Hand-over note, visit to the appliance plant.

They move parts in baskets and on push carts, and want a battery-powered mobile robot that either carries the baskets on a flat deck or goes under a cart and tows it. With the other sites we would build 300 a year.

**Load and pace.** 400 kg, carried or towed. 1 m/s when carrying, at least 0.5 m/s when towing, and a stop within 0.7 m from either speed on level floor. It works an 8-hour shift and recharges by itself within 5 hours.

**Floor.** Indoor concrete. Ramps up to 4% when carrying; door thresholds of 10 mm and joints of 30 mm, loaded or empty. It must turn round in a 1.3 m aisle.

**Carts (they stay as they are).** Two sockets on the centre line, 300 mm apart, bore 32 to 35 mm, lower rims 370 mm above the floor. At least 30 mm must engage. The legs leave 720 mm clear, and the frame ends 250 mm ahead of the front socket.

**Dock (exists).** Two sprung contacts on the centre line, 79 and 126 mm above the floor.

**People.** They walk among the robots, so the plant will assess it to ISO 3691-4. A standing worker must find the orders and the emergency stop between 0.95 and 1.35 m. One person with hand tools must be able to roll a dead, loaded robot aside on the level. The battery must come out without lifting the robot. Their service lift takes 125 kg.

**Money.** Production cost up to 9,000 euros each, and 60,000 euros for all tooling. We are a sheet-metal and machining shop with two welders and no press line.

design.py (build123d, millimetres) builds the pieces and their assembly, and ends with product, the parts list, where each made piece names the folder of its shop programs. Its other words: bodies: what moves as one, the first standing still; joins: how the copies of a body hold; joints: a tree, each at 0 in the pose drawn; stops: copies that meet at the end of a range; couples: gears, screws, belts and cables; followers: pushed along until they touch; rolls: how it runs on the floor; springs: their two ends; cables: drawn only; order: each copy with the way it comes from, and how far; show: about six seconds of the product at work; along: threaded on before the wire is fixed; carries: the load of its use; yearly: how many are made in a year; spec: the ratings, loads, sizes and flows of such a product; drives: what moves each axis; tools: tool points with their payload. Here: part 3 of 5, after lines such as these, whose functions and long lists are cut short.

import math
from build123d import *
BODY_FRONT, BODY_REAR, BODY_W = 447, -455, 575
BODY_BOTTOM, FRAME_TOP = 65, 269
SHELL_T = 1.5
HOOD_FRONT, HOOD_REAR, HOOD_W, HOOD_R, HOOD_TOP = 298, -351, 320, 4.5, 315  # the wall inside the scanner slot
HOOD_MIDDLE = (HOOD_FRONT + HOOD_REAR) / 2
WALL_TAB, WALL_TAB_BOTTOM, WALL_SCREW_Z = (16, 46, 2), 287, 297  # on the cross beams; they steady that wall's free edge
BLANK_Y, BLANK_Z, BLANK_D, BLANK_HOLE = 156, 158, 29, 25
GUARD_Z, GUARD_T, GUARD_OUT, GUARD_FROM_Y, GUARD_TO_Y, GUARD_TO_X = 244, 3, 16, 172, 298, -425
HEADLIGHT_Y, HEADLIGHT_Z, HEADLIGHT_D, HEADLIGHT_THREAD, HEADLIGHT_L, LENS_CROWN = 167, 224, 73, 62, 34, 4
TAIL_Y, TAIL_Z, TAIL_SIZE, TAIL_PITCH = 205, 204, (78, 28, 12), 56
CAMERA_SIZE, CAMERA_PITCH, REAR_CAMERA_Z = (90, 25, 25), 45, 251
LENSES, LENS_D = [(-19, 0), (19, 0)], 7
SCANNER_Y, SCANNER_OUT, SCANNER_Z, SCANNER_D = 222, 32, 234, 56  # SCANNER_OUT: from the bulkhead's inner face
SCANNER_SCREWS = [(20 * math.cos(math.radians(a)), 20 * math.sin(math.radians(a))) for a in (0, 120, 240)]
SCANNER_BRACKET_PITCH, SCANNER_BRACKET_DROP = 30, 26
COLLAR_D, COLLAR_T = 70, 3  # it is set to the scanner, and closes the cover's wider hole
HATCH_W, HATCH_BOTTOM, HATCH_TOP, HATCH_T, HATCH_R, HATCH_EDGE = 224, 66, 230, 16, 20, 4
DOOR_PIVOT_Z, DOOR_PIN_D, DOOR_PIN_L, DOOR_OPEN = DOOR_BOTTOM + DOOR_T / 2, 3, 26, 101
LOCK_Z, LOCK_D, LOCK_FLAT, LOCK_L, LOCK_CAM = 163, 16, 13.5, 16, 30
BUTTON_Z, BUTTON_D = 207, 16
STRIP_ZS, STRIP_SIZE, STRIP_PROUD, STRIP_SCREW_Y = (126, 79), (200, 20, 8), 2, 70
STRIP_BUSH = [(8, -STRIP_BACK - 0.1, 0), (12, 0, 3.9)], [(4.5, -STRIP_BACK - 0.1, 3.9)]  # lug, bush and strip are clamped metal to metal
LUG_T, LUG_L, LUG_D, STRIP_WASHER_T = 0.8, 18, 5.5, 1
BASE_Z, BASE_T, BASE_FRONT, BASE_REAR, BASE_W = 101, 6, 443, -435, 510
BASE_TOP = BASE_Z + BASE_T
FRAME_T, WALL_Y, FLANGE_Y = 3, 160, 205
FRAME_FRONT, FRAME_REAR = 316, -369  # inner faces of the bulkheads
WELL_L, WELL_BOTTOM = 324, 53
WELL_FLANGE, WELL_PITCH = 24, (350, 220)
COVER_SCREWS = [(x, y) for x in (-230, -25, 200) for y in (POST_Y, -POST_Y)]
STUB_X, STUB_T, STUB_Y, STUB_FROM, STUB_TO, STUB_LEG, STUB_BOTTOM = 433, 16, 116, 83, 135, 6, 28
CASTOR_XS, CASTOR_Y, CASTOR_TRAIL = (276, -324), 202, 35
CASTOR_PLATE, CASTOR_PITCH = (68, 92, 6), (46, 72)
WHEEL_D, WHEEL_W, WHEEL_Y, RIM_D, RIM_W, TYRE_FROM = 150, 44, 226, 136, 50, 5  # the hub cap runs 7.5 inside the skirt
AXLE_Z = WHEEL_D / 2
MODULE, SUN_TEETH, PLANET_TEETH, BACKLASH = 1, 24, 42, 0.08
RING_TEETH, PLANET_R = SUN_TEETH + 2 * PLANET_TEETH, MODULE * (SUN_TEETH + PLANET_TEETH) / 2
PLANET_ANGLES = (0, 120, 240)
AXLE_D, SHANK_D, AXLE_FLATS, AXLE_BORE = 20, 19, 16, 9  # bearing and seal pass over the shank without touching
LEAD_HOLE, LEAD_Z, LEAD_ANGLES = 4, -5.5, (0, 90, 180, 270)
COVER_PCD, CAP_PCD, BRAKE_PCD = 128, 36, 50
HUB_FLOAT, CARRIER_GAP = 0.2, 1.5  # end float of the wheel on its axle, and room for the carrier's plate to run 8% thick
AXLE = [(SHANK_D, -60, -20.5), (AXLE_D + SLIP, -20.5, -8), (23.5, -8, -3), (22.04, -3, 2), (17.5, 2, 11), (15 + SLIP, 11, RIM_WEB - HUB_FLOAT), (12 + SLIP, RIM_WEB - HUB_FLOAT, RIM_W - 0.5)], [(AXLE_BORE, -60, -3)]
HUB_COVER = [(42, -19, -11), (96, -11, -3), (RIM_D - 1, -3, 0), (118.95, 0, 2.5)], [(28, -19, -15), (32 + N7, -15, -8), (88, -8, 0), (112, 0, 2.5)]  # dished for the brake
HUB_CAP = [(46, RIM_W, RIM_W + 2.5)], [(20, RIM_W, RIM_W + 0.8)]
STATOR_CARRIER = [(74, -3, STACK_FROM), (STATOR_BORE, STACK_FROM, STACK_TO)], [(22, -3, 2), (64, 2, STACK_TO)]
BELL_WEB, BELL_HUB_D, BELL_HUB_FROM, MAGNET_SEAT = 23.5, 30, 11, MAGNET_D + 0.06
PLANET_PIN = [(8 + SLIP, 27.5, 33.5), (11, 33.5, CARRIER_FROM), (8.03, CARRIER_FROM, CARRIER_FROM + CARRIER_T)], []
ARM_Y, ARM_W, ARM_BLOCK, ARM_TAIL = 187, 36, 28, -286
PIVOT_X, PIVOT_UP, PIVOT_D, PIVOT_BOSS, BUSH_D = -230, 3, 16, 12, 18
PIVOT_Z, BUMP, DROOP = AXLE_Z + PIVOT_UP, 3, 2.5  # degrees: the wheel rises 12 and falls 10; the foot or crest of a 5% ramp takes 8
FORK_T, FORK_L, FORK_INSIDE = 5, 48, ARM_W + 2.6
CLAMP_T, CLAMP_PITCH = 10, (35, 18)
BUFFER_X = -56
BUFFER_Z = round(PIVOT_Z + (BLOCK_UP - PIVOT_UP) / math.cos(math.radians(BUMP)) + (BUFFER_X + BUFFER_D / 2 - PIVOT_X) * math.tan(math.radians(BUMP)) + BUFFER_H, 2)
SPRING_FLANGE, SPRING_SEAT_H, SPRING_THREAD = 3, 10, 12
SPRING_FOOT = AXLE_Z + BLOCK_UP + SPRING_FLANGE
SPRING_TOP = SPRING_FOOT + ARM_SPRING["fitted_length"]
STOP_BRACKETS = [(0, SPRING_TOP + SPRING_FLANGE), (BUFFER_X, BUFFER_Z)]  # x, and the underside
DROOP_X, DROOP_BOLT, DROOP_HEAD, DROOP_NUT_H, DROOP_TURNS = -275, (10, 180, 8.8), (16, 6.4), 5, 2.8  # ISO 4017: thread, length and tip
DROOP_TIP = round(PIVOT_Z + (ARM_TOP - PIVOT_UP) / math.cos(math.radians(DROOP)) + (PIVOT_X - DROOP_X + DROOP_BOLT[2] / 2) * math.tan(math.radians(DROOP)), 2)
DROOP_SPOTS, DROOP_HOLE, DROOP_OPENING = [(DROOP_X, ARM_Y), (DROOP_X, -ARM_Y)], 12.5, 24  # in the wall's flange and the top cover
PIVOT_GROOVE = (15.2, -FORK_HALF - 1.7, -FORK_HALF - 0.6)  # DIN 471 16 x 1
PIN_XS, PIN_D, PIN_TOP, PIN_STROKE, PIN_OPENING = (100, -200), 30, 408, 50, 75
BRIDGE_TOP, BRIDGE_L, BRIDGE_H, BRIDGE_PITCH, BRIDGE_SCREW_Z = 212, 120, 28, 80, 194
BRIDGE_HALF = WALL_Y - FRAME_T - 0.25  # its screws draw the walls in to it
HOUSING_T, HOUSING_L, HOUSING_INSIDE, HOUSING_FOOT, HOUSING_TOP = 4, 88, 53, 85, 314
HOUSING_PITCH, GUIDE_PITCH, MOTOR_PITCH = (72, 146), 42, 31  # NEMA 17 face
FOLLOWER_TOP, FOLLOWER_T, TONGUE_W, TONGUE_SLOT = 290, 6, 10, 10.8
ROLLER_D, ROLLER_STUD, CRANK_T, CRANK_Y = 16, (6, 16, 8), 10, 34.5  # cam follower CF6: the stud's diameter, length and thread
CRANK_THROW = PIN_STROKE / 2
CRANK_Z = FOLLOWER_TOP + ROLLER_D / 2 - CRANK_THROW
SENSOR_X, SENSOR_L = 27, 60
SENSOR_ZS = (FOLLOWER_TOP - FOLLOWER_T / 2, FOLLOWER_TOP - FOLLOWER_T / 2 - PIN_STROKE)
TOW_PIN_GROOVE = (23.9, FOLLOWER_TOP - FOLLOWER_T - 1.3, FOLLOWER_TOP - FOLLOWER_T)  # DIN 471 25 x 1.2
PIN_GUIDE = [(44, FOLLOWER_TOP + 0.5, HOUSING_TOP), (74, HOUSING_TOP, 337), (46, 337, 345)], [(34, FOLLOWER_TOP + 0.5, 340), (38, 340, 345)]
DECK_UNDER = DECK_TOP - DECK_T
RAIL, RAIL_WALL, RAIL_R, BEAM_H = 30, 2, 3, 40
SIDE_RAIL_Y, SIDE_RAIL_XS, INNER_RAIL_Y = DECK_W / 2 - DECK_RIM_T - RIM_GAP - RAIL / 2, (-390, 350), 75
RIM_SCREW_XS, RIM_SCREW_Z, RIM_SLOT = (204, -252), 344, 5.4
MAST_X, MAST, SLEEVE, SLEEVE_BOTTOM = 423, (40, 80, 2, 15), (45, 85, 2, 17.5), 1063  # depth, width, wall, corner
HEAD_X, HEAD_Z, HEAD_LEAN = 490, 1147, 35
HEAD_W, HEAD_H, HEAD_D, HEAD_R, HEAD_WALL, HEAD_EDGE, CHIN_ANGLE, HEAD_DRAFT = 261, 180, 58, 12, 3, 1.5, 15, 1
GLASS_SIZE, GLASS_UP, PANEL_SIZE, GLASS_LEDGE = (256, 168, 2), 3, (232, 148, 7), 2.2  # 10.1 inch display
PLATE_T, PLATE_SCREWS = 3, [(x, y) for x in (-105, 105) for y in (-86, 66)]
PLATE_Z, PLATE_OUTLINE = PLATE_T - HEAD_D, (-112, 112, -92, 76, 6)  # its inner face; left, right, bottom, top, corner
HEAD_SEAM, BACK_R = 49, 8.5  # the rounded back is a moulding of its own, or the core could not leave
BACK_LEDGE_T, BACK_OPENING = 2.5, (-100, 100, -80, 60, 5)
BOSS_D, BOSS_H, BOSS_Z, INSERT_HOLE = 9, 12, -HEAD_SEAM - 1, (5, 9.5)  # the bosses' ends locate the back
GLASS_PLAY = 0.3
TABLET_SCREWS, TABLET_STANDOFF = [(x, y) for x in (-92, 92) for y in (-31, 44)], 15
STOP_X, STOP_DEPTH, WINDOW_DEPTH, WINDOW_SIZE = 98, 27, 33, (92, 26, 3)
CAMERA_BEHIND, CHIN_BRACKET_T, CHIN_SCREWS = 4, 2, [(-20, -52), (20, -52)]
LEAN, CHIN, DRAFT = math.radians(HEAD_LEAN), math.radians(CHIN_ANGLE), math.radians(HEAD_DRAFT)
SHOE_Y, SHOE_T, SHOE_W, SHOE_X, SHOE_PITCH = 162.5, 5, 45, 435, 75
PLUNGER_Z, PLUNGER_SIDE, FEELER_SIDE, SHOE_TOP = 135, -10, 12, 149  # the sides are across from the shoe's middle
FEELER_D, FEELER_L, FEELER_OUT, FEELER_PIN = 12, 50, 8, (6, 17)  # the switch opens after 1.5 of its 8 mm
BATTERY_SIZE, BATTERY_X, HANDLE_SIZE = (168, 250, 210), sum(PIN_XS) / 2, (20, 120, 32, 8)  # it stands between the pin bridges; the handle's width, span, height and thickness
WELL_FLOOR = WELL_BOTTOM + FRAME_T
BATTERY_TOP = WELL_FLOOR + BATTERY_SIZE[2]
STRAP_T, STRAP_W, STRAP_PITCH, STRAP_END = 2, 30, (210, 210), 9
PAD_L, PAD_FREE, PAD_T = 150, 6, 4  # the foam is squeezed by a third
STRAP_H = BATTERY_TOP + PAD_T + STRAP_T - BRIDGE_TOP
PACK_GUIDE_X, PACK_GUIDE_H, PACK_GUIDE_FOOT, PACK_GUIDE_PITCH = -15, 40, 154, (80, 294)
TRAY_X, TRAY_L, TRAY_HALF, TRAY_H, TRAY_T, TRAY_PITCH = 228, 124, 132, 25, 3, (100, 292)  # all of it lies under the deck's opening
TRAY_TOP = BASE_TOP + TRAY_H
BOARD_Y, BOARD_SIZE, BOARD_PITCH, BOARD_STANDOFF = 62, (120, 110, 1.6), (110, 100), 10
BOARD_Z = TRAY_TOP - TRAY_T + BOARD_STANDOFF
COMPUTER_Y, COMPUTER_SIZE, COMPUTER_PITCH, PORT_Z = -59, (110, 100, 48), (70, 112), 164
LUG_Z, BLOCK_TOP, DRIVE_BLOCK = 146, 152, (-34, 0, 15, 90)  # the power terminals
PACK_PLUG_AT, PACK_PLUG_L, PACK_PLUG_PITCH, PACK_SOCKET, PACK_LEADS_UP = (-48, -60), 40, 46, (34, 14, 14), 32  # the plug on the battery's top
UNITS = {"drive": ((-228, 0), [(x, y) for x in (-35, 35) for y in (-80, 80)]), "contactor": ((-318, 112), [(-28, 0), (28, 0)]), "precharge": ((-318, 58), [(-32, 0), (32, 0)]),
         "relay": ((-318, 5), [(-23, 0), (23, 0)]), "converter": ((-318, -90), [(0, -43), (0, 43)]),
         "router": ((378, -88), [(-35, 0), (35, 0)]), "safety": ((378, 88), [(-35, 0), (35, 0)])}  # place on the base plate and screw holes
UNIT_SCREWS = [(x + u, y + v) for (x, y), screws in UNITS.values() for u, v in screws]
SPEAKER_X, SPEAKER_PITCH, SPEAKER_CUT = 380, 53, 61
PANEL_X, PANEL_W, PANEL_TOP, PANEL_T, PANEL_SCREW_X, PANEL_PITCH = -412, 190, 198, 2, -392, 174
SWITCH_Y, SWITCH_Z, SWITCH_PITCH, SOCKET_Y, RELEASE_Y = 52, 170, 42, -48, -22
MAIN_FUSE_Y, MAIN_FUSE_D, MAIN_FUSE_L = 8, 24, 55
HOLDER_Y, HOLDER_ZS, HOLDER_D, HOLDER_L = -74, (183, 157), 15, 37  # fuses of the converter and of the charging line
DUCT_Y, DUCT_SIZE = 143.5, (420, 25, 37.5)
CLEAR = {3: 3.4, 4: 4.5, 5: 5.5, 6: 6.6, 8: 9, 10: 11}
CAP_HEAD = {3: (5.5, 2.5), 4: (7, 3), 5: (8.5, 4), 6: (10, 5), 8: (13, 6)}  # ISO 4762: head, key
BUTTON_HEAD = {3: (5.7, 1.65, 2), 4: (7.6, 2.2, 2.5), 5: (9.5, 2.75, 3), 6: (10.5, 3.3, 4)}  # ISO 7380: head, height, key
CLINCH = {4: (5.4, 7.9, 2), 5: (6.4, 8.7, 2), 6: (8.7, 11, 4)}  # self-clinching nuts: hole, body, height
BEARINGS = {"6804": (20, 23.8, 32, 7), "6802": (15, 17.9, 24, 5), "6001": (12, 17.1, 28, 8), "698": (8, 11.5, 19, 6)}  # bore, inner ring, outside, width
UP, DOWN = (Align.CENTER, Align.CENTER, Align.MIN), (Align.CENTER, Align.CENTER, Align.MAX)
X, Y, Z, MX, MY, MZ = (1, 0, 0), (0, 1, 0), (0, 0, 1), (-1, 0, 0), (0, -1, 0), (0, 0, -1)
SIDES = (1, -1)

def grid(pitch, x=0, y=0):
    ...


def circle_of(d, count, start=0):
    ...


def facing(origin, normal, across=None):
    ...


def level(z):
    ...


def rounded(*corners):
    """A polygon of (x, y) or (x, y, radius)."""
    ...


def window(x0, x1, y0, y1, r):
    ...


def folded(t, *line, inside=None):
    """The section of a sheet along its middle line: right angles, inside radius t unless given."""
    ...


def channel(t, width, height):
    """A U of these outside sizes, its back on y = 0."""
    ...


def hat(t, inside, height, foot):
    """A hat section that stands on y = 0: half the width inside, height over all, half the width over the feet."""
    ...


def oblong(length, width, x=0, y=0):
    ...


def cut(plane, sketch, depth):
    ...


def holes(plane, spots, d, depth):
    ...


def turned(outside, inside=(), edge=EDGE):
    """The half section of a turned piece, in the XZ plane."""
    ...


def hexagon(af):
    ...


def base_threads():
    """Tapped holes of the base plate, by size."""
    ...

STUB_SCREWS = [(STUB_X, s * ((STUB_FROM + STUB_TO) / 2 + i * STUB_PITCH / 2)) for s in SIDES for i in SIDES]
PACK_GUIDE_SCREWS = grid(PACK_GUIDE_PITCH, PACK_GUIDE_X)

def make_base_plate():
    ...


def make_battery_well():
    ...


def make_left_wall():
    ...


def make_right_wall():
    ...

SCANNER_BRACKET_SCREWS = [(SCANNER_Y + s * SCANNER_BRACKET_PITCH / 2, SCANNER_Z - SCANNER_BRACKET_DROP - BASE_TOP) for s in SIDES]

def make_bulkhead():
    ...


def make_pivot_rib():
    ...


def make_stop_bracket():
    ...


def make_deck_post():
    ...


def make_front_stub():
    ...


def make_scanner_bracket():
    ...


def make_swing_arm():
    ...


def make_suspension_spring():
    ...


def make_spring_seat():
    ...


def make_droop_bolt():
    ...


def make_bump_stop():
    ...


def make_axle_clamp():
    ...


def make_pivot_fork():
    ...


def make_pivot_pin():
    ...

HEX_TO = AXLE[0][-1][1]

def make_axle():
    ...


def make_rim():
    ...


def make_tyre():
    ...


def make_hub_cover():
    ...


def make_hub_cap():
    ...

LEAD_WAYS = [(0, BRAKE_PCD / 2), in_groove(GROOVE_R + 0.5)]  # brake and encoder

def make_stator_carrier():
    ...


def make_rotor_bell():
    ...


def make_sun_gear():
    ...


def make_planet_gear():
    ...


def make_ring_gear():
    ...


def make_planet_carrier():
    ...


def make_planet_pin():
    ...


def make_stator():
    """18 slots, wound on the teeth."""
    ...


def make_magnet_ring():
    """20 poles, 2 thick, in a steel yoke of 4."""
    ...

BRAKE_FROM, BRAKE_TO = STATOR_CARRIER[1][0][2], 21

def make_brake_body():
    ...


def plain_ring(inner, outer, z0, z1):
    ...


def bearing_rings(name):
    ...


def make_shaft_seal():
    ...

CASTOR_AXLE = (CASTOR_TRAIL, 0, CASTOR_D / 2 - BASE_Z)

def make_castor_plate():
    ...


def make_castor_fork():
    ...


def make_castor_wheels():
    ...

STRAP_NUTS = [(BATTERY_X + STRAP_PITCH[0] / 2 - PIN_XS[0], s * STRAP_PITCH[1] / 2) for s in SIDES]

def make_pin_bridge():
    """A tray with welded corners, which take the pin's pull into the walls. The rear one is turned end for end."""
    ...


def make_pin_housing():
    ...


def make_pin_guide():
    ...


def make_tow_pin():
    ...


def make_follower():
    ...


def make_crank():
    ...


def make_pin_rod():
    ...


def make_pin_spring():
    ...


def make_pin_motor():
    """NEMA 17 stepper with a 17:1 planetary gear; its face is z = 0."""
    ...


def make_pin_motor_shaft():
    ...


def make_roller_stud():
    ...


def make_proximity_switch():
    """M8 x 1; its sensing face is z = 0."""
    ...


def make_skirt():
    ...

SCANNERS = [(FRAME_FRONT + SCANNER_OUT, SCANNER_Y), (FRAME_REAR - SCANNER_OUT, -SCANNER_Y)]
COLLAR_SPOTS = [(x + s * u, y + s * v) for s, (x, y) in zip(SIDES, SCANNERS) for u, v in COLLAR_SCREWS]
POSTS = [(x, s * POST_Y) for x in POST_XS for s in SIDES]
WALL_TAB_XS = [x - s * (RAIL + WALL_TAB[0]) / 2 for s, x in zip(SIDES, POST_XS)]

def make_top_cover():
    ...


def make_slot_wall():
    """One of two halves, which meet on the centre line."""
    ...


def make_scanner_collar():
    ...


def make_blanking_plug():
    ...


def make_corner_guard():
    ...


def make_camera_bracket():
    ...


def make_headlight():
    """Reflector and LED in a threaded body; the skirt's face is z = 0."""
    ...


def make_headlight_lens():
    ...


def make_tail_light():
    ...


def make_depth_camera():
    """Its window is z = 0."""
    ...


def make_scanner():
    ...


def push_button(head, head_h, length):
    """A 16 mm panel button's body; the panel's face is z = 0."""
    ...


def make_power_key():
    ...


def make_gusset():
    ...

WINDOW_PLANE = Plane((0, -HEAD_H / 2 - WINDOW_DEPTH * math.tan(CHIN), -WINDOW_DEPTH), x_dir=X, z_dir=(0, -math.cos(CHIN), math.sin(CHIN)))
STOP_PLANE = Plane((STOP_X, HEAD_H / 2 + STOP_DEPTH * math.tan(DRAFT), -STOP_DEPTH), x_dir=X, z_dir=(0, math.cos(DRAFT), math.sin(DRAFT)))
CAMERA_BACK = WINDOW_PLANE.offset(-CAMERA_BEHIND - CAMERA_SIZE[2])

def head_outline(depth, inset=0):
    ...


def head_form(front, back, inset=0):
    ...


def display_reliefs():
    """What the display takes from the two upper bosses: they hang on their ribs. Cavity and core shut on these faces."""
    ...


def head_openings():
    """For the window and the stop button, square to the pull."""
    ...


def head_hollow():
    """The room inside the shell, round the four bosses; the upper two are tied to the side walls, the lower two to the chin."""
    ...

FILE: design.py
def make_head_shell():
    (glass_w, glass_h, glass_t), (panel_w, panel_h, _) = GLASS_SIZE, PANEL_SIZE
    front, seat = glass_t + GLASS_LEDGE, facing((0, 0, BOSS_Z), MZ, MX)
    with BuildPart() as shell:
        add(head_form(0, HEAD_SEAM))
        fillet(shell.edges().group_by(Axis.Z)[-1], HEAD_EDGE)
        add(head_hollow(), mode=Mode.SUBTRACT)
        with Locations(*[(x, y, BOSS_Z) for x, y in PLATE_SCREWS]):
            Cone(BOSS_D / 2 - 0.3, BOSS_D / 2, -HEAD_SEAM - BOSS_Z, align=UP)
        add(display_reliefs(), mode=Mode.SUBTRACT)
        holes(seat, PLATE_SCREWS, *INSERT_HOLE)
        with Locations(*[(x, y, BOSS_Z) for x, y in PLATE_SCREWS if y < 0]):
            Cone(2.5, 2, -BOSS_Z - front - 1, align=UP, mode=Mode.SUBTRACT)  # the long bosses are cored
        with BuildPart(mode=Mode.SUBTRACT) as rebate:  # its corner is rounded within the play round the glass
            with BuildSketch(), Locations((0, GLASS_UP)):
                RectangleRounded(glass_w + 2 * GLASS_PLAY, glass_h + 2 * GLASS_PLAY, HEAD_R - 3 + GLASS_PLAY)
            extrude(amount=-glass_t)
            fillet(rebate.edges().group_by(Axis.Z)[0], GLASS_PLAY)
        cut(Plane.XY, window(-panel_w / 2 - 1, panel_w / 2 + 1, GLASS_UP - panel_h / 2 - 1, GLASS_UP + panel_h / 2 + 1, 2), front)
        for plane, opening in head_openings():
            extrude(plane * opening, amount=2 * HEAD_WALL, both=True, mode=Mode.SUBTRACT)
    return shell.part


def back_form(inset=0):
    with BuildPart() as form:
        extrude(level(-HEAD_SEAM) * head_outline(HEAD_SEAM, inset), amount=HEAD_D - HEAD_SEAM - inset, dir=MZ, taper=HEAD_DRAFT)
        fillet(form.edges().group_by(Axis.Z)[0], BACK_R - inset)
    return form.part


def make_head_back():
    left, right, bottom, top, r = PLATE_OUTLINE
    round_the_plate = lambda by: level(PLATE_Z) * window(left - by, right + by, bottom - by, top + by, r + by)
    with BuildPart() as back:
        add(back_form())
        add(back_form(HEAD_WALL), mode=Mode.SUBTRACT)
        extrude(round_the_plate(2.4), amount=BACK_LEDGE_T, dir=Z, taper=HEAD_DRAFT)
        extrude(round_the_plate(0.3), amount=PLATE_T, dir=MZ, taper=-HEAD_DRAFT, mode=Mode.SUBTRACT)  # the plate lies flush
        extrude(level(PLATE_Z) * window(*BACK_OPENING), amount=BACK_LEDGE_T, dir=Z, taper=-HEAD_DRAFT, mode=Mode.SUBTRACT)
        with Locations(*[(x, y, PLATE_Z) for x, y in PLATE_SCREWS]):
            Cone(6, 5.8, -HEAD_SEAM - PLATE_Z - 0.2, align=UP)
            Cone(CLEAR[4] / 2, CLEAR[4] / 2 + 0.2, -HEAD_SEAM - PLATE_Z, align=UP, mode=Mode.SUBTRACT)
            with Locations((0, 0, BOSS_Z - PLATE_Z)):
                Cone(BOSS_D / 2 - 0.2, BOSS_D / 2 + 0.1, -HEAD_SEAM - BOSS_Z, align=UP, mode=Mode.SUBTRACT)
    return back.part


def make_sensor_window():
    with BuildPart() as pane:
        extrude(oblong(*WINDOW_SIZE[:2]), amount=WINDOW_SIZE[2])
        holes(level(WINDOW_SIZE[2]), LENSES, LENS_D + 1, WINDOW_SIZE[2])
    return pane.part


def make_chin_bracket():
    """Holds the head's camera behind its window."""
    t, (_, y, z) = CHIN_BRACKET_T, CAMERA_BACK.origin
    heel, toe = y - (z - PLATE_Z) * math.tan(CHIN), CHIN_SCREWS[0][1] + 7
    tip = (y + 12 * math.sin(CHIN), z + 12 * math.cos(CHIN))
    with BuildPart() as bracket:
        extrude(Plane.YZ * rounded((heel, PLATE_Z, 2 * t), (toe, PLATE_Z), (toe, PLATE_Z + t), (heel + t / math.tan(math.pi / 4 - CHIN / 2), PLATE_Z + t, t),
                                   (tip[0] + t * math.cos(CHIN), tip[1] - t * math.sin(CHIN)), tip), amount=32, both=True)
        holes(CAMERA_BACK, [(s * CAMERA_PITCH / 2, 0) for s in SIDES], CLEAR[3], t)
        holes(CAMERA_BACK, [(0, 3)], 9, t)  # cable
        holes(level(PLATE_Z + t), CHIN_SCREWS, CLEAR[3], t)
    return bracket.part


def make_touch_screen():
    with BuildPart() as screen:
        with BuildSketch():
            RectangleRounded(*GLASS_SIZE[:2], HEAD_R - 3)
        extrude(amount=-GLASS_SIZE[2])
        with Locations((0, 0, -GLASS_SIZE[2])):
            Box(*PANEL_SIZE, align=DOWN)
    return screen.part


def make_screen_computer():
    (x0, y0), (x1, y1) = TABLET_SCREWS[0], TABLET_SCREWS[-1]
    with BuildPart() as computer:
        extrude(window(x0 - 6, x1 + 6, y0 - 6, y1 + 6, 4), amount=1.6)
        with Locations((0, (y0 + y1) / 2, 1.6)):
            Box(130, 70, 10, align=UP)  # shield and heat spreader
        holes(level(1.6), TABLET_SCREWS, CLEAR[4], 1.6)
    return computer.part


# ================================================================ electrics
PACK_SOCKET_PLANE = facing((*PACK_PLUG_AT, BATTERY_SIZE[2]), Z)
PACK_PLUG_SCREWS = [(s * PACK_PLUG_PITCH / 2, 0) for s in SIDES]


def pack_key(play=0.0):
    """The outline of the battery's socket: two corners are cut off, so the plug fits one way only."""
    x, y = PACK_SOCKET[0] / 2 - play, PACK_SOCKET[1] / 2 - play
    return rounded((-x, -y), (x, -y), (x, y - 4), (x - 4, y), (4 - x, y), (-x, y - 4))


def make_battery():
    width, span, height, t = HANDLE_SIZE
    with BuildPart() as battery:
        Box(*BATTERY_SIZE, align=UP)
        fillet(battery.edges(), 5)
        extrude(facing((0, 0, BATTERY_SIZE[2] + height), X) * channel(t, span, -height), amount=width / 2, both=True)
        cut(PACK_SOCKET_PLANE, pack_key(), PACK_SOCKET[2])
        holes(PACK_SOCKET_PLANE, PACK_PLUG_SCREWS, 4, 10)
    return battery.part


def make_battery_plug():
    with BuildPart() as plug:
        extrude(pack_key(0.15), amount=0.5 - PACK_SOCKET[2])
        chamfer(plug.edges().group_by(Axis.Z)[0], 1)
        extrude(window(-PACK_PLUG_PITCH / 2 - 6, PACK_PLUG_PITCH / 2 + 6, -10, 10, 4), amount=8)
        extrude(window(-PACK_SOCKET[0] / 2, PACK_SOCKET[0] / 2, -9, 9, 3), amount=PACK_PLUG_L)
        holes(level(8), PACK_PLUG_SCREWS, CLEAR[4], 8)
    return plug.part


def make_battery_strap():
    with BuildPart() as strap:
        extrude(Plane.XZ * hat(STRAP_T, BATTERY_SIZE[0] / 2 + 0.5, STRAP_H, STRAP_PITCH[0] / 2 + STRAP_END), amount=STRAP_W / 2, both=True)
        holes(level(STRAP_T), [(s * STRAP_PITCH[0] / 2, 0) for s in SIDES], CLEAR[5], STRAP_T)
    return strap.part


def make_battery_pad():
    with BuildPart() as pad:
        extrude(window(-PAD_L / 2, PAD_L / 2, -STRAP_W / 2, STRAP_W / 2, 5), amount=PAD_FREE)
    return pad.part


def make_battery_guide():
    """Keeps the battery off the motor's cable; y = 0 is the robot's centre line."""
    upright = BATTERY_SIZE[1] / 2 + 1 + STRAP_T / 2
    with BuildPart() as guide:
        extrude(Plane.YZ * folded(STRAP_T, (upright, PACK_GUIDE_H), (upright, STRAP_T / 2), (PACK_GUIDE_FOOT, STRAP_T / 2)), amount=PACK_GUIDE_PITCH[0] / 2 + STRAP_END, both=True)
        holes(level(STRAP_T), [spot for spot in grid(PACK_GUIDE_PITCH) if spot[1] > 0], CLEAR[5], STRAP_T)
    return guide.part

def make_electronics_tray():
    with BuildPart() as tray:
        extrude(Plane.YZ * hat(TRAY_T, TRAY_HALF - TRAY_T, TRAY_H, TRAY_PITCH[1] / 2 + 8), amount=TRAY_L / 2, both=True)
        holes(level(TRAY_T), grid(TRAY_PITCH), CLEAR[4], TRAY_T)
        holes(level(TRAY_H), grid(BOARD_PITCH, 0, BOARD_Y), 4.2, TRAY_T)
        holes(level(TRAY_H), grid(COMPUTER_PITCH, 0, COMPUTER_Y), CLINCH[4][0], TRAY_T)
    return tray.part


def make_control_board():
    with BuildPart() as board:
        with BuildSketch():
            RectangleRounded(*BOARD_SIZE[:2], 3)
        extrude(amount=BOARD_SIZE[2])
        holes(level(BOARD_SIZE[2]), grid(BOARD_PITCH), 3.2, BOARD_SIZE[2])
    return board.part


def make_service_panel():
    upright = Plane.YZ.offset(PANEL_T)
    with BuildPart() as panel:
        extrude(Plane.XZ * folded(PANEL_T, (PANEL_T / 2, PANEL_TOP - BASE_TOP), (PANEL_T / 2, PANEL_T / 2), (30, PANEL_T / 2)), amount=PANEL_W / 2, both=True)
        holes(level(PANEL_T), [(PANEL_SCREW_X - PANEL_X, s * PANEL_PITCH / 2) for s in SIDES], CLEAR[4], PANEL_T)
        holes(upright, [(SWITCH_Y, SWITCH_Z - BASE_TOP)], 31, PANEL_T)
        holes(upright, [(SWITCH_Y + s * SWITCH_PITCH / 2, SWITCH_Z - BASE_TOP) for s in SIDES], CLEAR[4], PANEL_T)
        holes(upright, [(SOCKET_Y, SWITCH_Z - BASE_TOP)], 20.2, PANEL_T)  # GX20
        holes(upright, [(MAIN_FUSE_Y, SWITCH_Z - BASE_TOP)], MAIN_FUSE_D + 0.3, PANEL_T)
        holes(upright, [(RELEASE_Y, SWITCH_Z - BASE_TOP)], BUTTON_D + 0.3, PANEL_T)
        holes(upright, [(HOLDER_Y, z - BASE_TOP) for z in HOLDER_ZS], HOLDER_D + 0.3, PANEL_T)
    return panel.part


def cased(size, screws, fins=0, studs=(), block=None):
    """A bought unit: its case on a 2 mm foot, with cooling fins, terminal studs or a terminal block (x, y, length, width)."""
    length, width, height = size
    reach = [max(abs(p[k]) for p in screws) + 6 for k in (0, 1)]
    with BuildPart() as unit:
        Box(max(length, 2 * reach[0]), max(width, 2 * reach[1]), 2, align=UP)
        extrude(window(-length / 2, length / 2, -width / 2, width / 2, 3), amount=height)
        if fins:
            with Locations((0, 0, height)), GridLocations(0, width / (fins + 1), 1, fins):
                Box(length, 3, 5, align=DOWN, mode=Mode.SUBTRACT)
        for x in studs:
            with Locations((x, 0, 0)):
                Cylinder(5, LUG_Z + 4 - BASE_TOP, align=UP)
        if block:
            with Locations((*block[:2], height - 6)):
                Box(*block[2:], 20, align=UP)
        holes(level(2), screws, CLEAR[4], 2)
    return unit.part


def make_main_switch():
    """Its mounting face is z = 0."""
    with BuildPart() as switch:
        extrude(window(-27, 27, -20, 20, 5), amount=-32)
        holes(Plane.XY, [(s * SWITCH_PITCH / 2, 0) for s in SIDES], 4, 9)
        holes(Plane.XY, [(0, 0)], 8.1, 10)
    return switch.part


def make_main_switch_knob():
    with BuildPart() as knob:
        revolve(turned([(8, -9.9, 0.1), (30, 0.1, 8)]), Axis.Z)
        extrude(level(8) * window(-4, 4, -14, 14, 3), amount=12)
    return knob.part


def make_charging_socket():
    with BuildPart() as socket:
        revolve(turned([(20, -12, -2.5), (24, -2.5, 0), (20, 0, 13)], [(17, 3, 13)]), Axis.Z)
    return socket.part


def fuse_holder(d, length):
    """The cartridge lies under its cap; the panel's face is z = 0."""
    with BuildPart() as holder:
        revolve(turned([(d, -length, 0), (d + 4, 0, 3), (d, 3, 15)]), Axis.Z)
    return holder.part


def make_speaker():
    with BuildPart() as speaker:
        revolve(Plane.XZ * rounded((0, -33), (22.5, -33), (22.5, -19), (30, -1), (30, 0), (0, 0)), Axis.Z)
        extrude(window(-33, 33, -33, 33, 6), amount=3)
        revolve(Plane.XZ * rounded((0, -8), (9, -11), (28, 3), (0, 3)), Axis.Z, mode=Mode.SUBTRACT)  # cone
        holes(level(3), grid((SPEAKER_PITCH, SPEAKER_PITCH)), 3.6, 3)
    return speaker.part


def make_cable_duct():
    length, width, height = DUCT_SIZE
    with BuildPart() as duct:
        Box(length, width, height, align=UP)
        with Locations((0, 0, 1.5)):
            Box(length, width - 3, height, align=UP, mode=Mode.SUBTRACT)
        with Locations((0, 0, 10)), GridLocations(30, 0, 13, 1):
            Box(8, width, height, align=UP, mode=Mode.SUBTRACT)
        holes(level(1.5), [(s * (PIN_XS[0] - PIN_XS[1]) / 2, 0) for s in SIDES], CLEAR[3], 1.5)
    return duct.part


# ================================================================ standard parts
def cap_screw(m, length):
    head, key = CAP_HEAD[m]
    with BuildPart() as screw:
        revolve(turned([(m, -length, 0), (head, 0, m)], edge=0.1 * m), Axis.Z)
        cut(level(m), hexagon(key), 0.55 * m)
    return screw.part


def button_screw(m, length):
    head, height, key = BUTTON_HEAD[m]
    with BuildPart() as screw:
        with BuildSketch(Plane.XZ):
            with BuildLine():
                Polyline((0.25 * head, height), (0, height), (0, -length), (0.4 * m, -length), (m / 2, 0.1 * m - length), (m / 2, 0), (head / 2, 0), (head / 2, 0.15 * height))
                ThreePointArc((head / 2, 0.15 * height), (0.4 * head, 0.66 * height), (0.25 * head, height))
            make_face()
        revolve(axis=Axis.Z)
        cut(level(height), hexagon(key), 0.6 * height)
    return screw.part


def countersunk_screw(length):
    with BuildPart() as screw:
        revolve(Plane.XZ * rounded((0, -length), (1.2, -length), (1.5, 0.3 - length), (1.5, -1.86), (3.36, 0), (0, 0)), Axis.Z)
        cut(Plane.XY, hexagon(2), 1.3)
    return screw.part


def set_screw(m, length):
    with BuildPart() as screw:
        revolve(turned([(m, -length, 0)]), Axis.Z)
        cut(Plane.XY, hexagon(m / 2), 2.3)
    return screw.part


def nut(m, af, height, collar=0):
    with BuildPart() as part:
        extrude(hexagon(af), amount=height)
        if collar:
            Cylinder(af / 2 - 0.5, height + collar, align=UP)
        Hole(m / 2)
    return part.part


def circlip(groove, width, lug, t):
    """DIN 471, seated in its groove."""
    with BuildPart() as ring:
        with BuildSketch():
            with Locations((0, 0.2 * width)):
                Circle(groove / 2 + 0.8 * width)
            with Locations((0, -groove / 2)):
                Rectangle(3 * lug, 1.4 * lug)
            Circle(groove / 2, mode=Mode.SUBTRACT)
            Rectangle(lug, groove, align=(Align.CENTER, Align.MAX), mode=Mode.SUBTRACT)
        extrude(amount=t)
    return ring.part


def make_pivot_bush():
    with BuildPart() as bush:
        revolve(turned([(BUSH_D, -11, 0), (24, 0, 1)], [(PIVOT_D, -11, 1)], 0.2), Axis.Z)
    return bush.part


def clinch_nut(m):
    shank, body, height = CLINCH[m]
    with BuildPart() as clinch:
        revolve(turned([(shank, -0.9, 0), (body, 0, height)], [(m, -0.9, height)], 0), Axis.Z)
    return clinch.part


def cable_bush(hole, length):
    with BuildPart() as bush:
        revolve(turned([(hole, -length, 0), (hole + 4, 0, 1.5)], [(hole - 2, -length, 1.5)]), Axis.Z)
    return bush.part


def make_door_pin():
    with BuildPart() as pin:
        revolve(turned([(DOOR_PIN_D, 0, DOOR_PIN_L)], edge=0.3), Axis.Z)
    return pin.part


# ================================================================ places
def at(origin, normal=Z, across=None):
    """A piece's origin goes here, and its z points along the normal."""
    return Location(facing(origin, normal, across))


def on(places, spots, z=0, normal=Z):
    return [place * at((x, y, z), normal) for place in places for x, y in spots]


HERE, MIDDLE = [Location()], [(0, 0)]
HUBS = [at((0, s * WHEEL_Y, AXLE_Z), (0, s, 0)) for s in SIDES]
PLANETS = [hub * Rot(0, 0, a) * Pos(PLANET_R, 0, 0) * Rot(0, 0, 180 / PLANET_TEETH) for hub in HUBS for a in PLANET_ANGLES]
PIVOTS = [at((PIVOT_X, s * ARM_Y, PIVOT_Z), (0, s, 0)) for s in SIDES]
SPRING_SEATS = [at((0, s * ARM_Y, z), normal) for z, normal in ((SPRING_FOOT - SPRING_FLANGE, Z), (SPRING_TOP + SPRING_FLANGE, MZ)) for s in SIDES]
CASTOR_SPOTS = [(x, s * CASTOR_Y) for x in CASTOR_XS for s in SIDES]
CASTORS = [Pos(x, y, BASE_Z) * Rot(0, 0, 0 if x > 0 else 180) for x, y in CASTOR_SPOTS]
PIN_UNITS = [Pos(x, 0, 0) for x in PIN_XS]
BRIDGES = [at((x, 0, BRIDGE_TOP), Z, (s, 0, 0)) for s, x in zip(SIDES, PIN_XS)]
STRAPS = [Pos(BATTERY_X, s * STRAP_PITCH[1] / 2, 0) for s in SIDES]
MOTOR_Y = HOUSING_INSIDE + HOUSING_T
MOTORS = [at((x, MOTOR_Y, CRANK_Z), MY) for x in PIN_XS]
ROLLERS = [at((x, CRANK_Y, CRANK_Z + CRANK_THROW), MY) for x in PIN_XS]
PIN_SENSORS = [at((x + SENSOR_X, -HOUSING_INSIDE, z), Y) for x in PIN_XS for z in SENSOR_ZS]
SCANNER_PLACES = [Pos(x, y, SCANNER_Z) * Rot(0, 0, 0 if x > 0 else 180) for x, y in SCANNERS]
HATCH = at((BODY_REAR, 0, 0), MX, MY)
LOCK = HATCH * Pos(0, LOCK_Z, HATCH_T) * Rot(0, 0, 90)
POWER_BUTTON = HATCH * Pos(0, BUTTON_Z, HATCH_T)
REAR_CAMERA = at((BODY_REAR, 0, REAR_CAMERA_Z), MX)
TAIL_LIGHTS = [at((BODY_REAR, s * TAIL_Y, TAIL_Z), MX) for s in SIDES]
HEADLIGHTS = [at((BODY_FRONT, s * HEADLIGHT_Y, HEADLIGHT_Z), X) for s in SIDES]
PLUNGERS = [at((0, s * SHOE_Y + PLUNGER_SIDE, PLUNGER_Z), X) for s in SIDES]
FEELER_X = SHOE_X - FEELER_OUT
FEELERS = [at((FEELER_X, s * SHOE_Y + FEELER_SIDE, PLUNGER_Z), X) for s in SIDES]
SCREEN_WAY = (math.cos(LEAN), 0, math.sin(LEAN))
HEAD = at((HEAD_X, 0, HEAD_Z), SCREEN_WAY)
CHIN_CAMERA = HEAD * Location(WINDOW_PLANE.offset(-CAMERA_BEHIND))
STOP = HEAD * Location(STOP_PLANE)
MAIN_SWITCH = at((PANEL_X + PANEL_T, SWITCH_Y, SWITCH_Z), MX)
SOCKET = at((PANEL_X + PANEL_T, SOCKET_Y, SWITCH_Z), MX)
HOLDERS = [at((PANEL_X, HOLDER_Y, z), MX) for z in HOLDER_ZS]
MAIN_FUSE, RELEASE = at((PANEL_X, MAIN_FUSE_Y, SWITCH_Z), MX), at((PANEL_X, RELEASE_Y, SWITCH_Z), MX)
PACK = Pos(BATTERY_X, 0, WELL_FLOOR)
PACK_PLUG = PACK * Location(PACK_SOCKET_PLANE)
MAST_SOCKET = Pos(MAST_X, 0, DECK_UNDER)
STRIP_BUSHES = on([HATCH], [(s * STRIP_SCREW_Y, z) for z in STRIP_ZS for s in SIDES], -0.1, MZ)
STRIP_LUGS, STRIP_SHIMS = (on(STRIP_BUSHES[k::2], MIDDLE, STRIP_BUSH[0][-1][2]) for k in (0, 1))  # a plain washer stands in for the lug at each strip's other end
STRIP_WASHERS = on(STRIP_BUSHES, MIDDLE, STRIP_BUSH[0][-1][2] + LUG_T)
RIM_PADS = [at((x, s * (SIDE_RAIL_Y + RAIL / 2), RIM_SCREW_Z), (0, s, 0)) for s in SIDES for x in RIM_SCREW_XS]
BULKHEADS = [at((FRAME_FRONT, 0, BASE_TOP), X, Y), at((FRAME_REAR, 0, BASE_TOP), MX, MY)]
LEAD_SLEEVES = [hub * Rot(0, 0, a) * at((0, 0, LEAD_Z), X) for hub in HUBS for a in LEAD_ANGLES]
BOARD_SPOTS, CAMERA_SPOTS = grid(BOARD_PITCH, TRAY_X, BOARD_Y), [(s * CAMERA_PITCH / 2, 0) for s in SIDES]
COVER_TOP = FRAME_TOP + SHELL_T
WALL_SCREWS = [at((x, s * HOOD_W / 2, WALL_SCREW_Z), (0, s, 0)) for s in SIDES for x in WALL_TAB_XS]


def copies(places, piece):
    return [place * piece for place in places]


def unit(name, size, **details):
    spot, screws = UNITS[name]
    return Pos(*spot, BASE_TOP) * cased(size, screws, **details)


if __name__ == "__main__":
    rings = {name: bearing_rings(name) for name in BEARINGS}
    inboard, rotor_seats, outboard, planet_seats = on(HUBS, MIDDLE, HUB_COVER[1][1][1]), [hub * Pos(0, 0, z) for hub in HUBS for z in (11, 16)], on(HUBS, MIDDLE, HEX_TO + HUB_FLOAT), on(PLANETS, MIDDLE, PLANET_PIN[0][0][1])
    assembly = Compound(children=[
        Pos(0, 0, BASE_Z) * make_base_plate(),  # Base plate-1
        Pos(0, WALL_Y, BASE_TOP) * make_left_wall(),  # Left wall-1
        Pos(0, -WALL_Y, BASE_TOP) * make_right_wall(),  # Right wall-1
        *copies(on(HERE, sorted(COVER_SCREWS, key=lambda spot: -spot[1]), FRAME_TOP - FRAME_T, MZ), clinch_nut(4)),  # Cover nut
        *copies(BULKHEADS, make_bulkhead()),  # Bulkhead
        *copies(on(BULKHEADS, SCANNER_BRACKET_SCREWS, 0, MZ), clinch_nut(5)),  # Bulkhead nut
        *copies([at((PIVOT_X + i * FORK_L / 2, s * WALL_Y, BASE_TOP), (s, 0, 0), (0, s, 0)) for s in SIDES for i in SIDES], make_pivot_rib()),  # Pivot rib
        *copies([at((x, s * WALL_Y, z), Z, (s, 0, 0)) for s in SIDES for x, z in STOP_BRACKETS], make_stop_bracket()),  # Stop bracket
        *copies(on(HERE, POSTS), make_deck_post()),  # Deck post
        *copies([at((FRAME_FRONT if x > 0 else FRAME_REAR, y, FRAME_TOP - FRAME_T), MY if x > 0 else Y, MX if x > 0 else X) for x, y in POSTS], make_gusset()),  # Post gusset
        *copies([at((STUB_X, s * (STUB_FROM + STUB_TO) / 2, BASE_Z), (s, 0, 0), (0, s, 0)) for s in SIDES], make_front_stub()),  # Front stub
        *copies(on(HERE, STUB_SCREWS, BASE_TOP), cap_screw(5, 16)),  # Stub screw

        *copies(CASTORS, make_castor_plate()),  # Castor plate
        *copies(CASTORS, make_castor_fork()),  # Castor fork
        *copies([castor * at(CASTOR_AXLE, Y) for castor in CASTORS], make_castor_wheels()),  # Castor wheels
        *copies(on(CASTORS, grid(CASTOR_PITCH), -CASTOR_PLATE[2], MZ), cap_screw(6, 12)),  # Castor screw

        *copies(HUBS, make_axle()),  # Axle
        *copies(on(HUBS, MIDDLE, AXLE[0][0][1], MZ), cable_bush(AXLE_BORE + 0.2, 38)),  # Axle cable bush
        *copies(LEAD_SLEEVES, plain_ring(3, LEAD_HOLE + 0.05, AXLE_BORE / 2, 12.5)),  # Lead sleeve
        *copies(HUBS, make_stator_carrier()),  # Stator carrier
        *copies(on(HUBS, LEAD_WAYS), plain_ring(3, LEAD_HOLE + 0.05, *STATOR_CARRIER[1][0][1:])),  # Brake lead sleeve
        *copies(HUBS, make_stator()),  # Stator
        *copies(HUBS, make_brake_body()),  # Brake
        *copies(HUBS, plain_ring(BELL_HUB_D + 0.06, 36, 12, 20)),  # Brake hub
        *copies(on(HUBS, circle_of(BRAKE_PCD, 3), STATOR_CARRIER[0][0][1], MZ), button_screw(3, 10)),  # Brake screw
        *copies(HUBS, plain_ring(38, 66, BRAKE_TO, BRAKE_TO + 1.2)),  # Encoder reader
        *copies(HUBS, plain_ring(40, 58, BELL_WEB - 0.9, BELL_WEB)),  # Encoder ring
        *copies(HUBS, make_rotor_bell()),  # Rotor bell
        *copies(HUBS, make_magnet_ring()),  # Magnet ring
        *copies(rotor_seats, rings["6802"][0]),  # Rotor bearing inner
        *copies(rotor_seats, rings["6802"][1]),  # Rotor bearing outer
        *copies(HUBS, make_sun_gear()),  # Sun gear
        *copies(HUBS, make_planet_carrier()),  # Planet carrier
        *copies(PLANETS, make_planet_pin()),  # Planet pin
        *copies(planet_seats, rings["698"][0]),  # Planet bearing inner
        *copies(planet_seats, rings["698"][1]),  # Planet bearing outer
        *copies(PLANETS, make_planet_gear()),  # Planet gear
        *copies(HUBS, make_ring_gear()),  # Ring gear
        *copies(HUBS, make_rim()),  # Rim
        *copies(HUBS, make_tyre()),  # Tyre
        *copies(outboard, rings["6001"][0]),  # Outboard bearing inner
        *copies(outboard, rings["6001"][1]),  # Outboard bearing outer
        *copies(HUBS, make_hub_cap()),  # Hub cap
        *copies(on(HUBS, circle_of(CAP_PCD, 6), HUB_CAP[0][0][2]), countersunk_screw(8)),  # Hub cap screw
        *copies(HUBS, make_hub_cover()),  # Hub cover
        *copies(inboard, rings["6804"][0]),  # Inboard bearing inner
        *copies(inboard, rings["6804"][1]),  # Inboard bearing outer
        *copies(on(HUBS, MIDDLE, HUB_COVER[0][0][1]), make_shaft_seal()),  # Axle seal
        *copies(on(HUBS, circle_of(COVER_PCD, 6), HUB_COVER[0][2][1], MZ), button_screw(3, 10)),  # Hub cover screw

        *copies([at((0, s * ARM_Y, AXLE_Z), MY) for s in SIDES], make_swing_arm()),  # Swing arm
        *copies([pivot * at((0, 0, i * ARM_W / 2), (0, 0, i)) for pivot in PIVOTS for i in SIDES], make_pivot_bush()),  # Pivot bush
        *copies([Pos(PIVOT_X, s * ARM_Y, BASE_Z) for s in SIDES], make_pivot_fork()),  # Pivot fork
        *copies(PIVOTS, make_pivot_pin()),  # Pivot pin
        *copies(on(PIVOTS, MIDDLE, PIVOT_GROOVE[1] + 0.05), circlip(PIVOT_GROOVE[0], 2.2, 3.7, 1)),  # Pivot circlip
        *copies([Pos(0, s * ARM_Y, AXLE_Z - AXLE_FLATS / 2 - CLAMP_T) for s in SIDES], make_axle_clamp()),  # Axle clamp
        *copies(on([Pos(0, s * ARM_Y, 0) for s in SIDES], grid(CLAMP_PITCH), AXLE_Z - AXLE_FLATS / 2 - CLAMP_T, MZ), button_screw(6, 20)),  # Clamp screw
        *copies([Pos(BUFFER_X, s * ARM_Y, BUFFER_Z) for s in SIDES], make_bump_stop()),  # Bump stop
        *copies(SPRING_SEATS, make_spring_seat()),  # Spring seat
        *copies(on(SPRING_SEATS, MIDDLE, SPRING_SEAT_H), cap_screw(6, 20)),  # Spring seat screw
        *copies([Pos(0, s * ARM_Y, SPRING_FOOT) for s in SIDES], make_suspension_spring()),  # Suspension spring
        *copies(on(HERE, DROOP_SPOTS, DROOP_TIP + DROOP_BOLT[1]), make_droop_bolt()),  # Droop bolt
        *copies([at((*spot, FRAME_TOP - FRAME_T - k * DROOP_NUT_H), MZ) for spot in DROOP_SPOTS for k in range(2)], nut(DROOP_BOLT[0], DROOP_HEAD[0], DROOP_NUT_H)),  # Droop nut

        Pos(0, 0, WELL_BOTTOM) * make_battery_well(),  # Battery well-1
        *copies(on(HERE, grid(WELL_PITCH), BASE_Z - FRAME_T, MZ), cap_screw(6, 10)),  # Well screw
        *copies([at((PACK_GUIDE_X, 0, WELL_FLOOR), Z, (s, 0, 0)) for s in SIDES], make_battery_guide()),  # Battery guide
        *copies(on(HERE, PACK_GUIDE_SCREWS, WELL_BOTTOM, MZ), clinch_nut(5)),  # Battery guide nut
        *copies(on(HERE, PACK_GUIDE_SCREWS, WELL_FLOOR + STRAP_T), button_screw(5, 12)),  # Battery guide screw
        PACK * make_battery(),  # Battery-1
        PACK_PLUG * make_battery_plug(),  # Battery plug-1
        *copies(on([PACK_PLUG], PACK_PLUG_SCREWS, 8), cap_screw(4, 16)),  # Battery plug screw
        *copies(on(STRAPS, MIDDLE, BATTERY_TOP + PAD_T - PAD_FREE), make_battery_pad()),  # Battery pad
        *copies(on(STRAPS, MIDDLE, BRIDGE_TOP), make_battery_strap()),  # Battery strap
        *copies(on(BRIDGES, STRAP_NUTS, -FRAME_T, MZ), clinch_nut(5)),  # Strap nut
        *copies(on(BRIDGES, STRAP_NUTS, STRAP_T), button_screw(5, 12)),  # Strap screw
        unit("drive", (97, 150, 31), fins=13, block=DRIVE_BLOCK),  # Servo drive-1
        unit("contactor", (42, 42, 34), studs=(-10, 10)),  # Contactor-1
        unit("precharge", (52, 26, 26), studs=(-16, 16)),  # Precharge relay-1
        unit("relay", (32, 32, 33), studs=(-8, 8)),  # Charging relay-1
        unit("converter", (74, 74, 31), fins=7, block=(0, 0, 50, 14)),  # Converter-1
        unit("router", (58, 70, 26)),  # Router-1
        unit("safety", (58, 70, 45)),  # Safety relay-1
        *copies(on(HERE, UNIT_SCREWS, BASE_TOP + 2), cap_screw(4, 8)),  # Unit screw
        at((SPEAKER_X, 0, BASE_Z), MZ) * make_speaker(),  # Speaker-1
        *copies(on(HERE, base_threads()[3], BASE_Z - 3, MZ), button_screw(3, 8)),  # Speaker screw
        Pos(TRAY_X, 0, BASE_TOP) * make_electronics_tray(),  # Electronics tray-1
        *copies(on(HERE, grid(TRAY_PITCH, TRAY_X), BASE_TOP + TRAY_T), cap_screw(4, 8)),  # Tray screw
        *copies(on(HERE, BOARD_SPOTS, TRAY_TOP - TRAY_T), plain_ring(3, 4.2, 0, BOARD_STANDOFF)),  # Board standoff
        Pos(TRAY_X, BOARD_Y, BOARD_Z) * make_control_board(),  # Control board-1
        *copies(on(HERE, BOARD_SPOTS, BOARD_Z + BOARD_SIZE[2]), button_screw(3, 8)),  # Board screw
        Pos(TRAY_X, COMPUTER_Y, TRAY_TOP) * cased(COMPUTER_SIZE, grid(COMPUTER_PITCH), fins=9),  # Navigation computer-1
        *copies(on(HERE, grid(COMPUTER_PITCH, TRAY_X, COMPUTER_Y), TRAY_TOP + 2), cap_screw(4, 8)),  # Computer screw
        *copies(on(HERE, grid(COMPUTER_PITCH, TRAY_X, COMPUTER_Y), TRAY_TOP - TRAY_T, MZ), clinch_nut(4)),  # Computer nut
        Pos(PANEL_X, 0, BASE_TOP) * make_service_panel(),  # Service panel-1
        *copies(on(HERE, [(PANEL_SCREW_X, s * PANEL_PITCH / 2) for s in SIDES], BASE_TOP + PANEL_T), cap_screw(4, 8)),  # Panel screw
        MAIN_SWITCH * make_main_switch(),  # Main switch-1
        MAIN_SWITCH * make_main_switch_knob(),  # Main switch knob-1
        *copies(on([MAIN_SWITCH], [(s * SWITCH_PITCH / 2, 0) for s in SIDES], PANEL_T), button_screw(4, 8)),  # Main switch screw
        SOCKET * make_charging_socket(),  # Charging socket-1
        SOCKET * Pos(0, 0, PANEL_T) * nut(20, 23, 3),  # Socket nut-1
        MAIN_FUSE * fuse_holder(MAIN_FUSE_D, MAIN_FUSE_L),  # Main fuse-1
        MAIN_FUSE * at((0, 0, -PANEL_T), MZ) * nut(MAIN_FUSE_D, 27, 4),  # Main fuse nut-1
        RELEASE * push_button(18, 2, 26),  # Brake release-1
        RELEASE * make_power_key(),  # Brake release key-1
        RELEASE * at((0, 0, -PANEL_T), MZ) * nut(BUTTON_D, 18, 3),  # Brake release nut-1
        *copies(HOLDERS, fuse_holder(HOLDER_D, HOLDER_L)),  # Fuse holder
        *copies(on(HOLDERS, MIDDLE, -PANEL_T, MZ), nut(HOLDER_D, 18, 3)),  # Fuse holder nut
        *copies(SCANNER_PLACES, make_scanner_bracket()),  # Scanner bracket
        *copies(SCANNER_PLACES, make_scanner()),  # Laser scanner
        *copies(on(SCANNER_PLACES, SCANNER_SCREWS, -3, MZ), button_screw(3, 8)),  # Scanner screw
        *copies([place * at((FRAME_T + 3 - SCANNER_OUT, s * SCANNER_BRACKET_PITCH / 2, -SCANNER_BRACKET_DROP), X) for place in SCANNER_PLACES for s in SIDES], cap_screw(5, 8)),  # Scanner bracket screw

        *copies(BRIDGES, make_pin_bridge()),  # Pin bridge
        *copies([at((x + i * BRIDGE_PITCH / 2, s * WALL_Y, BRIDGE_SCREW_Z), (0, s, 0)) for s in SIDES for x in PIN_XS for i in SIDES], cap_screw(6, 12)),  # Bridge screw
        *copies([at((x + i * BRIDGE_PITCH / 2, s * (BRIDGE_HALF - FRAME_T), BRIDGE_SCREW_Z), (0, -s, 0)) for x in PIN_XS for s in SIDES for i in SIDES], clinch_nut(6)),  # Bridge nut
        *copies(PIN_UNITS, make_pin_rod()),  # Pin rod

        *copies(on(PIN_UNITS, MIDDLE, BRIDGE_TOP - FRAME_T, MZ), cap_screw(6, 12)),  # Pin rod screw
        *copies(on(PIN_UNITS, MIDDLE, BRIDGE_TOP), make_pin_spring()),  # Pin spring
        *copies(on(PIN_UNITS, MIDDLE, BRIDGE_TOP), make_pin_housing()),  # Pin housing
        *copies(on(PIN_UNITS, grid(HOUSING_PITCH), BRIDGE_TOP + HOUSING_T), cap_screw(6, 12)),  # Pin housing screw
        *copies(on(PIN_UNITS, grid(HOUSING_PITCH), BRIDGE_TOP - FRAME_T, MZ), clinch_nut(6)),  # Pin housing nut
        *copies(MOTORS, make_pin_motor()),  # Pin motor
        *copies(MOTORS, make_pin_motor_shaft()),  # Pin motor shaft
        *copies(on(MOTORS, grid((MOTOR_PITCH, MOTOR_PITCH)), HOUSING_T), button_screw(3, 10)),  # Pin motor screw
        *copies(on(MOTORS, MIDDLE, MOTOR_Y - CRANK_Y - CRANK_T), make_crank()),  # Crank
        *copies([at((x, CRANK_Y + CRANK_T / 2, CRANK_Z - 11), MZ) for x in PIN_XS], set_screw(4, 8)),  # Crank set screw
        *copies(ROLLERS, make_roller_stud()),  # Roller stud
        *copies(on(ROLLERS, MIDDLE, -CRANK_T, MZ), nut(6, 10, 5.2)),  # Roller nut
        *copies(ROLLERS, plain_ring(8.05, ROLLER_D, 0.7, 11)),  # Cam roller
        *copies(PIN_UNITS, make_pin_guide()),  # Pin guide
        *copies([place * Pos(0, 0, z) for place in PIN_UNITS for z in (FOLLOWER_TOP + 1, 319.5)], plain_ring(PIN_D, 34, 0, 20)),  # Pin bush
        *copies(PIN_UNITS, plain_ring(PIN_D - 0.05, *PIN_GUIDE[1][1])),  # Pin wiper
        *copies(on(PIN_UNITS, grid((GUIDE_PITCH, GUIDE_PITCH)), PIN_GUIDE[0][1][2]), cap_screw(5, 30)),  # Pin guide screw
        *copies(on(PIN_UNITS, grid((GUIDE_PITCH, GUIDE_PITCH)), HOUSING_TOP - HOUSING_T, MZ), clinch_nut(5)),  # Pin guide nut
        *copies(PIN_UNITS, plain_ring(PIN_OPENING, 95, HOUSING_TOP, DECK_UNDER)),  # Pin seal
        *copies(PIN_UNITS, make_tow_pin()),  # Tow pin
        *copies(on(PIN_UNITS, MIDDLE, FOLLOWER_TOP - FOLLOWER_T), make_follower()),  # Follower
        *copies(on(PIN_UNITS, MIDDLE, TOW_PIN_GROOVE[1] + 0.05), circlip(TOW_PIN_GROOVE[0], 3, 4.4, 1.2)),  # Follower circlip
        *copies(PIN_SENSORS, make_proximity_switch()),  # Pin limit switch
        *copies(on(PIN_SENSORS, MIDDLE, -HOUSING_T, MZ), nut(8, 13, 4)),  # Limit switch nut
        *copies([Pos(sum(PIN_XS) / 2, s * DUCT_Y, BRIDGE_TOP) for s in SIDES], make_cable_duct()),  # Cable duct
        *copies(on(PIN_UNITS, [(0, s * DUCT_Y) for s in SIDES], BRIDGE_TOP + 1.5), button_screw(3, 5)),  # Duct screw

        make_skirt(),  # Skirt-1
        Pos(0, 0, FRAME_TOP) * make_top_cover(),  # Top cover-1
        *copies([at((HOOD_MIDDLE, 0, COVER_TOP), Z, (s, 0, 0)) for s in SIDES], make_slot_wall()),  # Slot wall
        *copies([at((0, 0, GUARD_Z), (0, 0, s)) for s in SIDES], make_corner_guard()),  # Corner guard
        Pos(BODY_REAR + CAMERA_SIZE[2], 0, FRAME_TOP) * make_camera_bracket(),  # Camera bracket-1
        *copies(on(HERE, COVER_SCREWS, COVER_TOP), button_screw(4, 8)),  # Cover screw
        *copies(on(WALL_SCREWS, MIDDLE, -SHELL_T, MZ), clinch_nut(4)),  # Slot wall nut
        *copies(on(SCANNER_PLACES, MIDDLE, FRAME_TOP - COLLAR_T - SCANNER_Z), make_scanner_collar()),  # Scanner collar
        *copies(on(HERE, COLLAR_SPOTS, COVER_TOP), button_screw(4, 8)),  # Collar screw
        *copies([at((BODY_FRONT, s * BLANK_Y, BLANK_Z), X) for s in SIDES], make_blanking_plug()),  # Blanking plug
        *copies([REAR_CAMERA, CHIN_CAMERA], make_depth_camera()),  # Depth camera
        *copies(on([REAR_CAMERA], CAMERA_SPOTS, -CAMERA_SIZE[2] - SHELL_T, MZ) + on([CHIN_CAMERA], CAMERA_SPOTS, -CAMERA_SIZE[2] - CHIN_BRACKET_T, MZ), button_screw(3, 8)),  # Camera screw
        *copies(HEADLIGHTS, make_headlight()),  # Headlight
        *copies(HEADLIGHTS, plain_ring(HEADLIGHT_THREAD - 2, HEADLIGHT_D, 0, 1.5)),  # Headlight ring
        *copies(HEADLIGHTS, make_headlight_lens()),  # Headlight lens
        *copies(HEADLIGHTS, plain_ring(HEADLIGHT_THREAD, 70, -SHELL_T - 6, -SHELL_T)),  # Headlight nut
        *copies(TAIL_LIGHTS, make_tail_light()),  # Tail light
        *copies(on(TAIL_LIGHTS, [(s * TAIL_PITCH / 2, 0) for s in SIDES], -SHELL_T, MZ), button_screw(4, 8)),  # Tail light screw
